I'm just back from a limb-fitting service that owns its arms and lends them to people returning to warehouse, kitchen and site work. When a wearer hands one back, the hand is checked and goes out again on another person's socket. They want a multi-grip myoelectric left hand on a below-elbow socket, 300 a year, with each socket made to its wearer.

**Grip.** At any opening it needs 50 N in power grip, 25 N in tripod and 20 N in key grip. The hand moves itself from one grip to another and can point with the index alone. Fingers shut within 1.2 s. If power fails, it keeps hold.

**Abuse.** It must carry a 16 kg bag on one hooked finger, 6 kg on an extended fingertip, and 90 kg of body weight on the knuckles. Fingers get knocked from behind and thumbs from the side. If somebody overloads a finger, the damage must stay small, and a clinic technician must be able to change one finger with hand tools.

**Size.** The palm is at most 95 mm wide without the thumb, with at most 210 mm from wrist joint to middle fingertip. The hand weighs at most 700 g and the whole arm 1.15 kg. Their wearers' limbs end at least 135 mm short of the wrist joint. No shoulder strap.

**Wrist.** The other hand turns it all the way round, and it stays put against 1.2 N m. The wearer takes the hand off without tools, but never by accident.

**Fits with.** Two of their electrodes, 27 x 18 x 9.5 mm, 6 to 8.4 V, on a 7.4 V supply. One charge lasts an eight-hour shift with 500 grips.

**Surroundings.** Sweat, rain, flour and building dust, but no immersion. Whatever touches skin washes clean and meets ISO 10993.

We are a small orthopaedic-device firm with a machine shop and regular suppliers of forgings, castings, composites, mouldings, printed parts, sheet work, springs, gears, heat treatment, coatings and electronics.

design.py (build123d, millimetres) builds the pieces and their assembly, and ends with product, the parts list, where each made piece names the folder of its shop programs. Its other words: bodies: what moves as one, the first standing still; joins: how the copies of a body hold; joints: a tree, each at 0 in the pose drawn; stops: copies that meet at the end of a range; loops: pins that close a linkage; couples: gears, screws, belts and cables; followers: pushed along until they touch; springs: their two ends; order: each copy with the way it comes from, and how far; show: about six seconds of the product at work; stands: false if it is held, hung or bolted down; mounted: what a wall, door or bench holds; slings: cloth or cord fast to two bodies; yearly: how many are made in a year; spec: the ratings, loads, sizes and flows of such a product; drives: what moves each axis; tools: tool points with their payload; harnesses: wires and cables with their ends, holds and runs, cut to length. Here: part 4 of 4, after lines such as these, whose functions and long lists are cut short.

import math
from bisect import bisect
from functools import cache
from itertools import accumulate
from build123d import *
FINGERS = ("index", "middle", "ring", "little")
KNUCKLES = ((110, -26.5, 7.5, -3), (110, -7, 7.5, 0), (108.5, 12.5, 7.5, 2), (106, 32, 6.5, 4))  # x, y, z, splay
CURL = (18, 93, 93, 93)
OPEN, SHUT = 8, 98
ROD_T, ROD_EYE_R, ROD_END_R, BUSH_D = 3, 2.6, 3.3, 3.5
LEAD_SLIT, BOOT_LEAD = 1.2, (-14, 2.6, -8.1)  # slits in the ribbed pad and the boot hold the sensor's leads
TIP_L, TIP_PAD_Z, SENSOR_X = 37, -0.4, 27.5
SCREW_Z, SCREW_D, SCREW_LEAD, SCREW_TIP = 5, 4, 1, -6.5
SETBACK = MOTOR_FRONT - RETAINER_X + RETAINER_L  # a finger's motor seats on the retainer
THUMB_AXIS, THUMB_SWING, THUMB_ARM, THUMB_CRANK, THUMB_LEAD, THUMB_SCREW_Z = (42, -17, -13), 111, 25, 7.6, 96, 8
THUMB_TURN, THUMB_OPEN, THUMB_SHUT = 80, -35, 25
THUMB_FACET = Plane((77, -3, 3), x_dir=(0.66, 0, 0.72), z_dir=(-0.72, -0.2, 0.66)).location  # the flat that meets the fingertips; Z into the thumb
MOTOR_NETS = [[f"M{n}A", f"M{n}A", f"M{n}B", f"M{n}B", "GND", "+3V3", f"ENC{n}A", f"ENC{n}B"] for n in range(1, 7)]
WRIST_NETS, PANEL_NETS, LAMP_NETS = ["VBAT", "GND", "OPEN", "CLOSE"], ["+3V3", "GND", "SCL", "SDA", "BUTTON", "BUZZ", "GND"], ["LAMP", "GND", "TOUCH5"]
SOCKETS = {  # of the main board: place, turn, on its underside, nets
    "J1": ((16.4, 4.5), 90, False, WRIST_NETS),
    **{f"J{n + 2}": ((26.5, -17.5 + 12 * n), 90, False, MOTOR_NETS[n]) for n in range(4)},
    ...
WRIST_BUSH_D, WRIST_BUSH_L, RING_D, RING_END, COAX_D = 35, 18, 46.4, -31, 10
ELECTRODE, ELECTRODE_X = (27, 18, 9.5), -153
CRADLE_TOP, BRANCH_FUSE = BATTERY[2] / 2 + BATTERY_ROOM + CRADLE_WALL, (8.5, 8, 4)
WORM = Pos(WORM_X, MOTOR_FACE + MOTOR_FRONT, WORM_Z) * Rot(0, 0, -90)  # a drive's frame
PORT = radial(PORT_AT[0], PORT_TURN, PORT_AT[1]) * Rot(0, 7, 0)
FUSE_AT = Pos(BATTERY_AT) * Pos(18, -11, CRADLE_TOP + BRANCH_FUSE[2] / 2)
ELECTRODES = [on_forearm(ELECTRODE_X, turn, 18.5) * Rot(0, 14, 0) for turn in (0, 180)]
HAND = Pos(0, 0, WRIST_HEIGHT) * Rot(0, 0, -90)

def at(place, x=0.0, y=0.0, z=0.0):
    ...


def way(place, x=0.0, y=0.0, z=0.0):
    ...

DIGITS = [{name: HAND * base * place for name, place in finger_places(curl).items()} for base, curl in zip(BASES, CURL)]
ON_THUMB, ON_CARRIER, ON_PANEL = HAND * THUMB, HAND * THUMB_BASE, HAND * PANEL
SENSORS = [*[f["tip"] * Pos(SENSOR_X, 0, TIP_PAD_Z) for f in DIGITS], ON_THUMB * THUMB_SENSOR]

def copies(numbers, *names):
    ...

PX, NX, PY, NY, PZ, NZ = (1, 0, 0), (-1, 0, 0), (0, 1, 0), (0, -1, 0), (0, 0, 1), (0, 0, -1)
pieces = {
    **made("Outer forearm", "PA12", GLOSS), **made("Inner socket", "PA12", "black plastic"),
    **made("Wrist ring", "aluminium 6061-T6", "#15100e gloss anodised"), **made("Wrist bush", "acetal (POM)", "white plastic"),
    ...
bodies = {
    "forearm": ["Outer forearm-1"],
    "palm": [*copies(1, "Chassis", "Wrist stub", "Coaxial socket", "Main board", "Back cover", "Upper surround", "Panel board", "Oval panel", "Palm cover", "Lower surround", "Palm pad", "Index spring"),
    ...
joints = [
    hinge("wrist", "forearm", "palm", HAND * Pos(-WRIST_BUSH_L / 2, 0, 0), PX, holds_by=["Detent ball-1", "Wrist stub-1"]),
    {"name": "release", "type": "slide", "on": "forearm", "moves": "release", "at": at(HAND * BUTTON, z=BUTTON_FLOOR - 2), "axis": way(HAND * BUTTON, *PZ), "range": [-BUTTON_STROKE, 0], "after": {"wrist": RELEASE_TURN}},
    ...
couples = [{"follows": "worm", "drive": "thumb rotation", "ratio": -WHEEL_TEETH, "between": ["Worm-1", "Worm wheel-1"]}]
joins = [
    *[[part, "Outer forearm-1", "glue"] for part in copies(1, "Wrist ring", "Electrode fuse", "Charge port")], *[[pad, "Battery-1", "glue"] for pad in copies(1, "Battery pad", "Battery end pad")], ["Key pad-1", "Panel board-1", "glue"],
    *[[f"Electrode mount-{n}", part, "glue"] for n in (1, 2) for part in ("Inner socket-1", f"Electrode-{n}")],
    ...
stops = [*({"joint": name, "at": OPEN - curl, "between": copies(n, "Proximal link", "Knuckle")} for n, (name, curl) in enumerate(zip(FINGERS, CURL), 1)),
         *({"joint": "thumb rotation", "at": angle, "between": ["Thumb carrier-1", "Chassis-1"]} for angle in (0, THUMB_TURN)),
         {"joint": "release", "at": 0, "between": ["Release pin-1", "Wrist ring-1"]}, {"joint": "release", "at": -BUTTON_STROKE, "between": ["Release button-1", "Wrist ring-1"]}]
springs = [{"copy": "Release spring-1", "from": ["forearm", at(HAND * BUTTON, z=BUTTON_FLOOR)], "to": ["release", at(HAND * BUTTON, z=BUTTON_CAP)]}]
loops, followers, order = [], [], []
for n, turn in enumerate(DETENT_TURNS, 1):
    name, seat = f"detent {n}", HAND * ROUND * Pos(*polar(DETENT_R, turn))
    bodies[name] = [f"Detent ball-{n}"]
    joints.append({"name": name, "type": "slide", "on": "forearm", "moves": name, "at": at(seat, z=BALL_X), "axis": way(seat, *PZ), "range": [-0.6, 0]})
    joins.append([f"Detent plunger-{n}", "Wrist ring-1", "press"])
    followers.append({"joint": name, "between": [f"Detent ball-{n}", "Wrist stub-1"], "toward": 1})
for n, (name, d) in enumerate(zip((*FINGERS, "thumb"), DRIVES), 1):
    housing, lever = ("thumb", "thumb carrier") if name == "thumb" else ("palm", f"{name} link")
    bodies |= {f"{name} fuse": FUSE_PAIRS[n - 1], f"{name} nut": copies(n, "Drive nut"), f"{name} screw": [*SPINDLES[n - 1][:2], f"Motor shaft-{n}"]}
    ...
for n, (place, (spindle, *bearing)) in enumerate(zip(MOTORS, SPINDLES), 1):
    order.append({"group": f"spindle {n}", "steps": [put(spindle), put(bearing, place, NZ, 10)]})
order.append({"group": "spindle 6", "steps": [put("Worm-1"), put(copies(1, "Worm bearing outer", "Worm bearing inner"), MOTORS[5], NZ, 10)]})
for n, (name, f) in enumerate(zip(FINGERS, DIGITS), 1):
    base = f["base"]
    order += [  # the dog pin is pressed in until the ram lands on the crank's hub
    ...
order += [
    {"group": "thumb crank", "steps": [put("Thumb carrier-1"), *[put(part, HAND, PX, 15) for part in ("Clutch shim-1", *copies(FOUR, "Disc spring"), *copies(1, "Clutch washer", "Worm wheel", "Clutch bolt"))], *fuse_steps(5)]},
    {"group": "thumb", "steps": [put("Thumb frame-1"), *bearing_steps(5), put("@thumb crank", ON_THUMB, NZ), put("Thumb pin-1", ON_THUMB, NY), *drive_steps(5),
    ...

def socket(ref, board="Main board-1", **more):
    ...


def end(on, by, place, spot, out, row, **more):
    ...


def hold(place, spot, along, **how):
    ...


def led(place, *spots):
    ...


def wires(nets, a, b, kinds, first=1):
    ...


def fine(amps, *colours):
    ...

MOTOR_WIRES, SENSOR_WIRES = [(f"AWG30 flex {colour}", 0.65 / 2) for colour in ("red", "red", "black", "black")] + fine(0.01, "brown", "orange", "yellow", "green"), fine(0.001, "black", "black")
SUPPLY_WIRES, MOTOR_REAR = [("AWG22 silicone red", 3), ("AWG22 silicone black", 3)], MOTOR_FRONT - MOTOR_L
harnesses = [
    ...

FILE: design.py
    {"name": "Forearm loom", "after": "Battery-1",
     "ends": {"wrist": end("Coaxial plug-1", "lead", HAND, (RING_END - 3, 0, 0), NX, PY), "port": end("Charge port-1", "JST XH 2", HAND * PORT, (3, 0, -11), NZ, PY),
              "fuse": end("Electrode fuse-1", "solder", HAND * FUSE_AT, (0, BRANCH_FUSE[1] / 2, 0), PY, PX, pitch=5.08),
              **{name: end(f"Electrode-{n}", "JST SH 3", HAND * place, (ELECTRODE[0] / 2, 0, 7.6), PX, PY, keyed="by the signal wire's colour") for n, (name, place) in enumerate(zip(("open", "close"), ELECTRODES), 1)}},
     "holds": {"fork": hold(HAND, (-66, 8, 6), NX)},
     "runs": [["wrist", 36, *led(HAND, (-50, 4, 5)), "fork"], ["fork", 90, *led(HAND, (-84, 20, 8), (-84, 4, 22)), "port"], ["fork", 30, *led(HAND, (-57, 6, 9)), "fuse"],
              # the electrodes' leads reach out past the brim, where they are plugged in, and then lie in a loop
              ["fork", 235, *led(HAND, (-100, 25, 6), (-100, 20, 18), (-56, 14, 16), (-56, -6, 19), (-104, -8, 27)), "open"],
              ["fork", 235, *led(HAND, (-108, 6, 4), (-104, 16, 12), (-56, 19, 9), (-62, 22, 0), (-106, 26, -12), (-116, 4, -26)), "close"]],
     "wires": [*wires(WRIST_NETS, "wrist", "port", SUPPLY_WIRES), ["VBAT", "wrist.1", "fuse.1", "AWG22 silicone red", 0.004],
               *[[net, start, f"{name}.{k}", f"AWG30 {colour}", 0.002] for name, signal in (("open", ("OPEN", "wrist.3", "yellow")), ("close", ("CLOSE", "wrist.4", "blue")))
                 for k, (net, start, colour) in enumerate((("VEL", "fuse.2", "red"), ("GND", "wrist.2", "black"), signal), 1)]]},
    {"name": "Wrist lead", "after": "Board screw-1", "ends": {"wrist": end("Coaxial socket-1", "lead", HAND, (3, 0, 0), PX, PY), "board": socket("J1", fitted_in_place=True)},
     "runs": [["wrist", 36, *led(HAND, (8, 1, 6), (12, 4, 18)), "board"]],
     "wires": wires(WRIST_NETS, "wrist", "board", [*SUPPLY_WIRES, ("AWG28 silicone yellow", 0.002), ("AWG28 silicone blue", 0.002)])},
    {"name": "Rotation lead", "after": "Board screw-1", "ends": {"motor": end("Gearmotor-6", "lead", HAND * WORM, (MOTOR_REAR, 0, 0), NX, PZ), "board": socket("J7")},
     "runs": [["motor", 47, *led(HAND, (45, 36, -4), (35, 27, -7), (27, 19, -9)), "board"]], "wires": wires(MOTOR_NETS[5], "board", "motor", MOTOR_WIRES)},
    {"name": "Thumb loom", "after": "Carrier pin-1",
     "ends": {"board": socket("J6"), "lamps": socket("J1", "Lamp board-1"), "motor": end("Gearmotor-5", "lead", ON_THUMB, (-MOTOR_REAR, 0, THUMB_SCREW_Z), PX, PY)},
     "holds": {"arm": hold(ON_CARRIER, (-3, 4.3, 12), (0.4, 0, 0.92), tie="Thumb carrier-1"), "cheek": hold(ON_THUMB, (14, 7.3, 8), (0.96, 0, 0.28), tie="Thumb frame-1"),
               "can": hold(ON_THUMB, (58, 2.2, 15.1), PX, by="tape", on="Gearmotor-5")},
     "runs": [["board", 35, *led(HAND, (24, -19, -11)), "arm", 36, *led(ON_THUMB, (2, 8.5, 0)), "cheek", 50, *led(ON_THUMB, (29, 9.1, 12), (46, 7, 13.7)), "can", 24, *led(ON_THUMB, (68, 0, 15.2), (71.8, 0, 11.5)), "motor"],
              ["cheek", 20, *led(ON_THUMB, (18, 8.5, 12), (14, 5, 14.5)), "lamps"]],
     "wires": [*wires(MOTOR_NETS[4], "board", "motor", MOTOR_WIRES), *wires(LAMP_NETS, "board", "lamps", fine(0.02, "blue", "grey", "white"), 9)]},
    {"name": "Thumb sensor lead", "after": "Shell screw-1",  # plugged in behind the shell, with the gaiter's collar pushed back
     "ends": {"sensor": end("Force sensor-5", "lead", SENSORS[4], (-4.4, 0, 0.3), PZ, PY), "board": socket("J2", "Lamp board-1", fitted_in_place=True)},
     "runs": [["sensor", 70, *led(ON_THUMB, (70, -3.4, 8), (68, -3, 14.6), (54, -1, 16), (44, -0.3, 18.2), (28, 0, 18.2)), "board"]], "wires": wires(["TOUCH5", "GND"], "board", "sensor", SENSOR_WIRES)},
    {"name": "Panel lead", "after": "Carrier pin-1", "ends": {"board": socket("J8"), "panel": socket("J1", "Panel board-1")},
     "runs": [["board", 68, *led(HAND, (22, -10, 19), (32, -14, 19), (30, 6, 20)), "panel"]],
     "wires": wires(PANEL_NETS, "board", "panel", fine(0.1, "red", "black", "yellow", "green", "white", "violet", "black"))},
]
for n, (name, f) in enumerate(zip(FINGERS, DIGITS), 1):
    by_place = {"keyed": "each lead reaches only the socket in line with its finger"}
    harnesses += [
        {"name": f"{name.capitalize()} motor lead", "after": "Knuckle screw-1",
         "ends": {"motor": end(f"Gearmotor-{n}", "lead", f["base"], (MOTOR_REAR - SETBACK, 0, SCREW_Z), NX, PY), "board": socket(f"J{n + 1}", **by_place)},
         "runs": [["motor", 23, "board"]], "wires": wires(MOTOR_NETS[n - 1], "board", "motor", MOTOR_WIRES)},
        {"name": f"{name.capitalize()} sensor lead", "after": "Knuckle screw-1",
         "ends": {"sensor": end(f"Force sensor-{n}", "lead", SENSORS[n - 1], (-5.2, 0.6, 0.6), (-0.94, 0, 0.34), PY), "board": socket(f"J{n + 8}", fitted_in_place=True, **by_place)},
         "holds": {"rod": hold(f["rod"], (14, ROD_T / 2 + LEAD_SLIT / 2, -1.5), NX, by=f"Ribbed pad-{n}"), "slot": hold(f["base"], BOOT_LEAD, NX, by=f"Knuckle boot-{n}")},
         "runs": [["sensor", 55, *led(f["tip"], (10, 2.1, 4.3), (0, 2.2, 4.3), (-4.4, 2.4, 1.8)), "rod", 22.5, *led(f["rod"], (0, 2.8, -3)), "slot", 42 if name == "index" else 48, *led(f["base"], (-17.5, 2, -11), (-23, 0, -15.5)), at(HAND, 72, SOCKETS[f"J{n + 8}"][0][1], -8.5), "board"]],
         "wires": wires([f"TOUCH{n}", "GND"], "board", "sensor", SENSOR_WIRES)},
    ]

STRAIGHT = {name: OPEN - curl for name, curl in zip(FINGERS, CURL)}
GRASP = {name: 55 - curl for name, curl in zip(FINGERS, CURL)}
product = {
    "name": "Myoelectric multi-grip left hand on a forearm socket",
    "yearly": 300,
    "pieces": pieces, "bodies": bodies, "joins": joins, "joints": joints, "stops": stops, "loops": loops, "couples": couples, "springs": springs, "followers": followers, "order": order, "harnesses": harnesses,
    "slings": [["Gaiter-1", "palm", "thumb"]],
    # 2.7 mN m (7 at 1.67 A) x 35 x 80% gives 76 (196) mN m: 158 (410) N at a nut (33%), or 0.43 (1.1) N m behind the worm (30%), where U1 holds it to 0.98. A finger shuts in 1 s.
    # With 80% through pins and bushes, that is 40 N in tripod grip, 85 N in power grip and 33 N in key grip.
    # A finger's torque is that of 25 to 60 degrees of curl, where it grips; its crank gives 82% of that when open and 68% when shut
    "drives": [*[{"joint": name, "by": copies(n, "Gearmotor", "Motor shaft"), "rated": 0.65, "peak": 1.7, "speed": 90, "brake": True} for n, name in enumerate(FINGERS, 1)],
               {"joint": "thumb flexion", "by": copies(5, "Gearmotor", "Motor shaft"), "rated": 0.95, "peak": 2.45, "speed": 60, "brake": True},
               {"joint": "thumb rotation", "by": copies(6, "Gearmotor", "Motor shaft"), "rated": 0.43, "peak": 0.98, "speed": 140, "brake": True}],
    # What a digit lifts at its tip is an estimate; the static limits stand under "loads".
    "tools": [{"on": "Finger pad-1", "at": at(DIGITS[0]["tip"], SENSOR_X, 0, -3.7), "payload_kg": 0.5}, {"on": "Thumb tip-1", "at": at(ON_THUMB * THUMB_FACET), "payload_kg": 0.5}],
    "stands": False, "mounted": ["Inner socket-1"],  # worn on the arm
    "show": [{"move": {"wrist": -90, **STRAIGHT, "thumb flexion": THUMB_OPEN}, "seconds": 1.5}, {"move": {"thumb rotation": THUMB_TURN}, "seconds": 0.8}, {"move": {**GRASP, "thumb flexion": -22}, "seconds": 1},
             {"move": {**STRAIGHT, "thumb flexion": THUMB_OPEN}, "seconds": 0.8}, {"move": {"thumb rotation": 0}, "seconds": 0.7}, {"move": {"wrist": 0, "thumb flexion": 0, **dict.fromkeys(FINGERS, 0)}, "seconds": 1.5}, {"light": True, "seconds": 0.5}],
    "spec": {"grams": 1000, "volts": 7.4,  # an estimate: 600 g of hand and 400 g of socket
             "loads": [{"on": "Coupling rod-2", "newtons": 157, "way": way(DIGITS[1]["rod"], *PZ), "at": at(DIGITS[1]["rod"], 14, 0, -1.9)},  # a bag of 16 kg on the ribbed pad of one hooked finger
                       {"on": "Chassis-1", "newtons": 883, "way": way(HAND, *NX), "at": at(HAND, *(sum(axle[k] for axle in KNUCKLES) / 4 for k in range(3)))},  # 90 kg leaning on the knuckles
                       {"on": "Finger core-1", "newtons": 59, "way": way(DIGITS[0]["tip"], *PZ), "at": at(SENSORS[0])}]},  # 6 kg on an extended fingertip
}
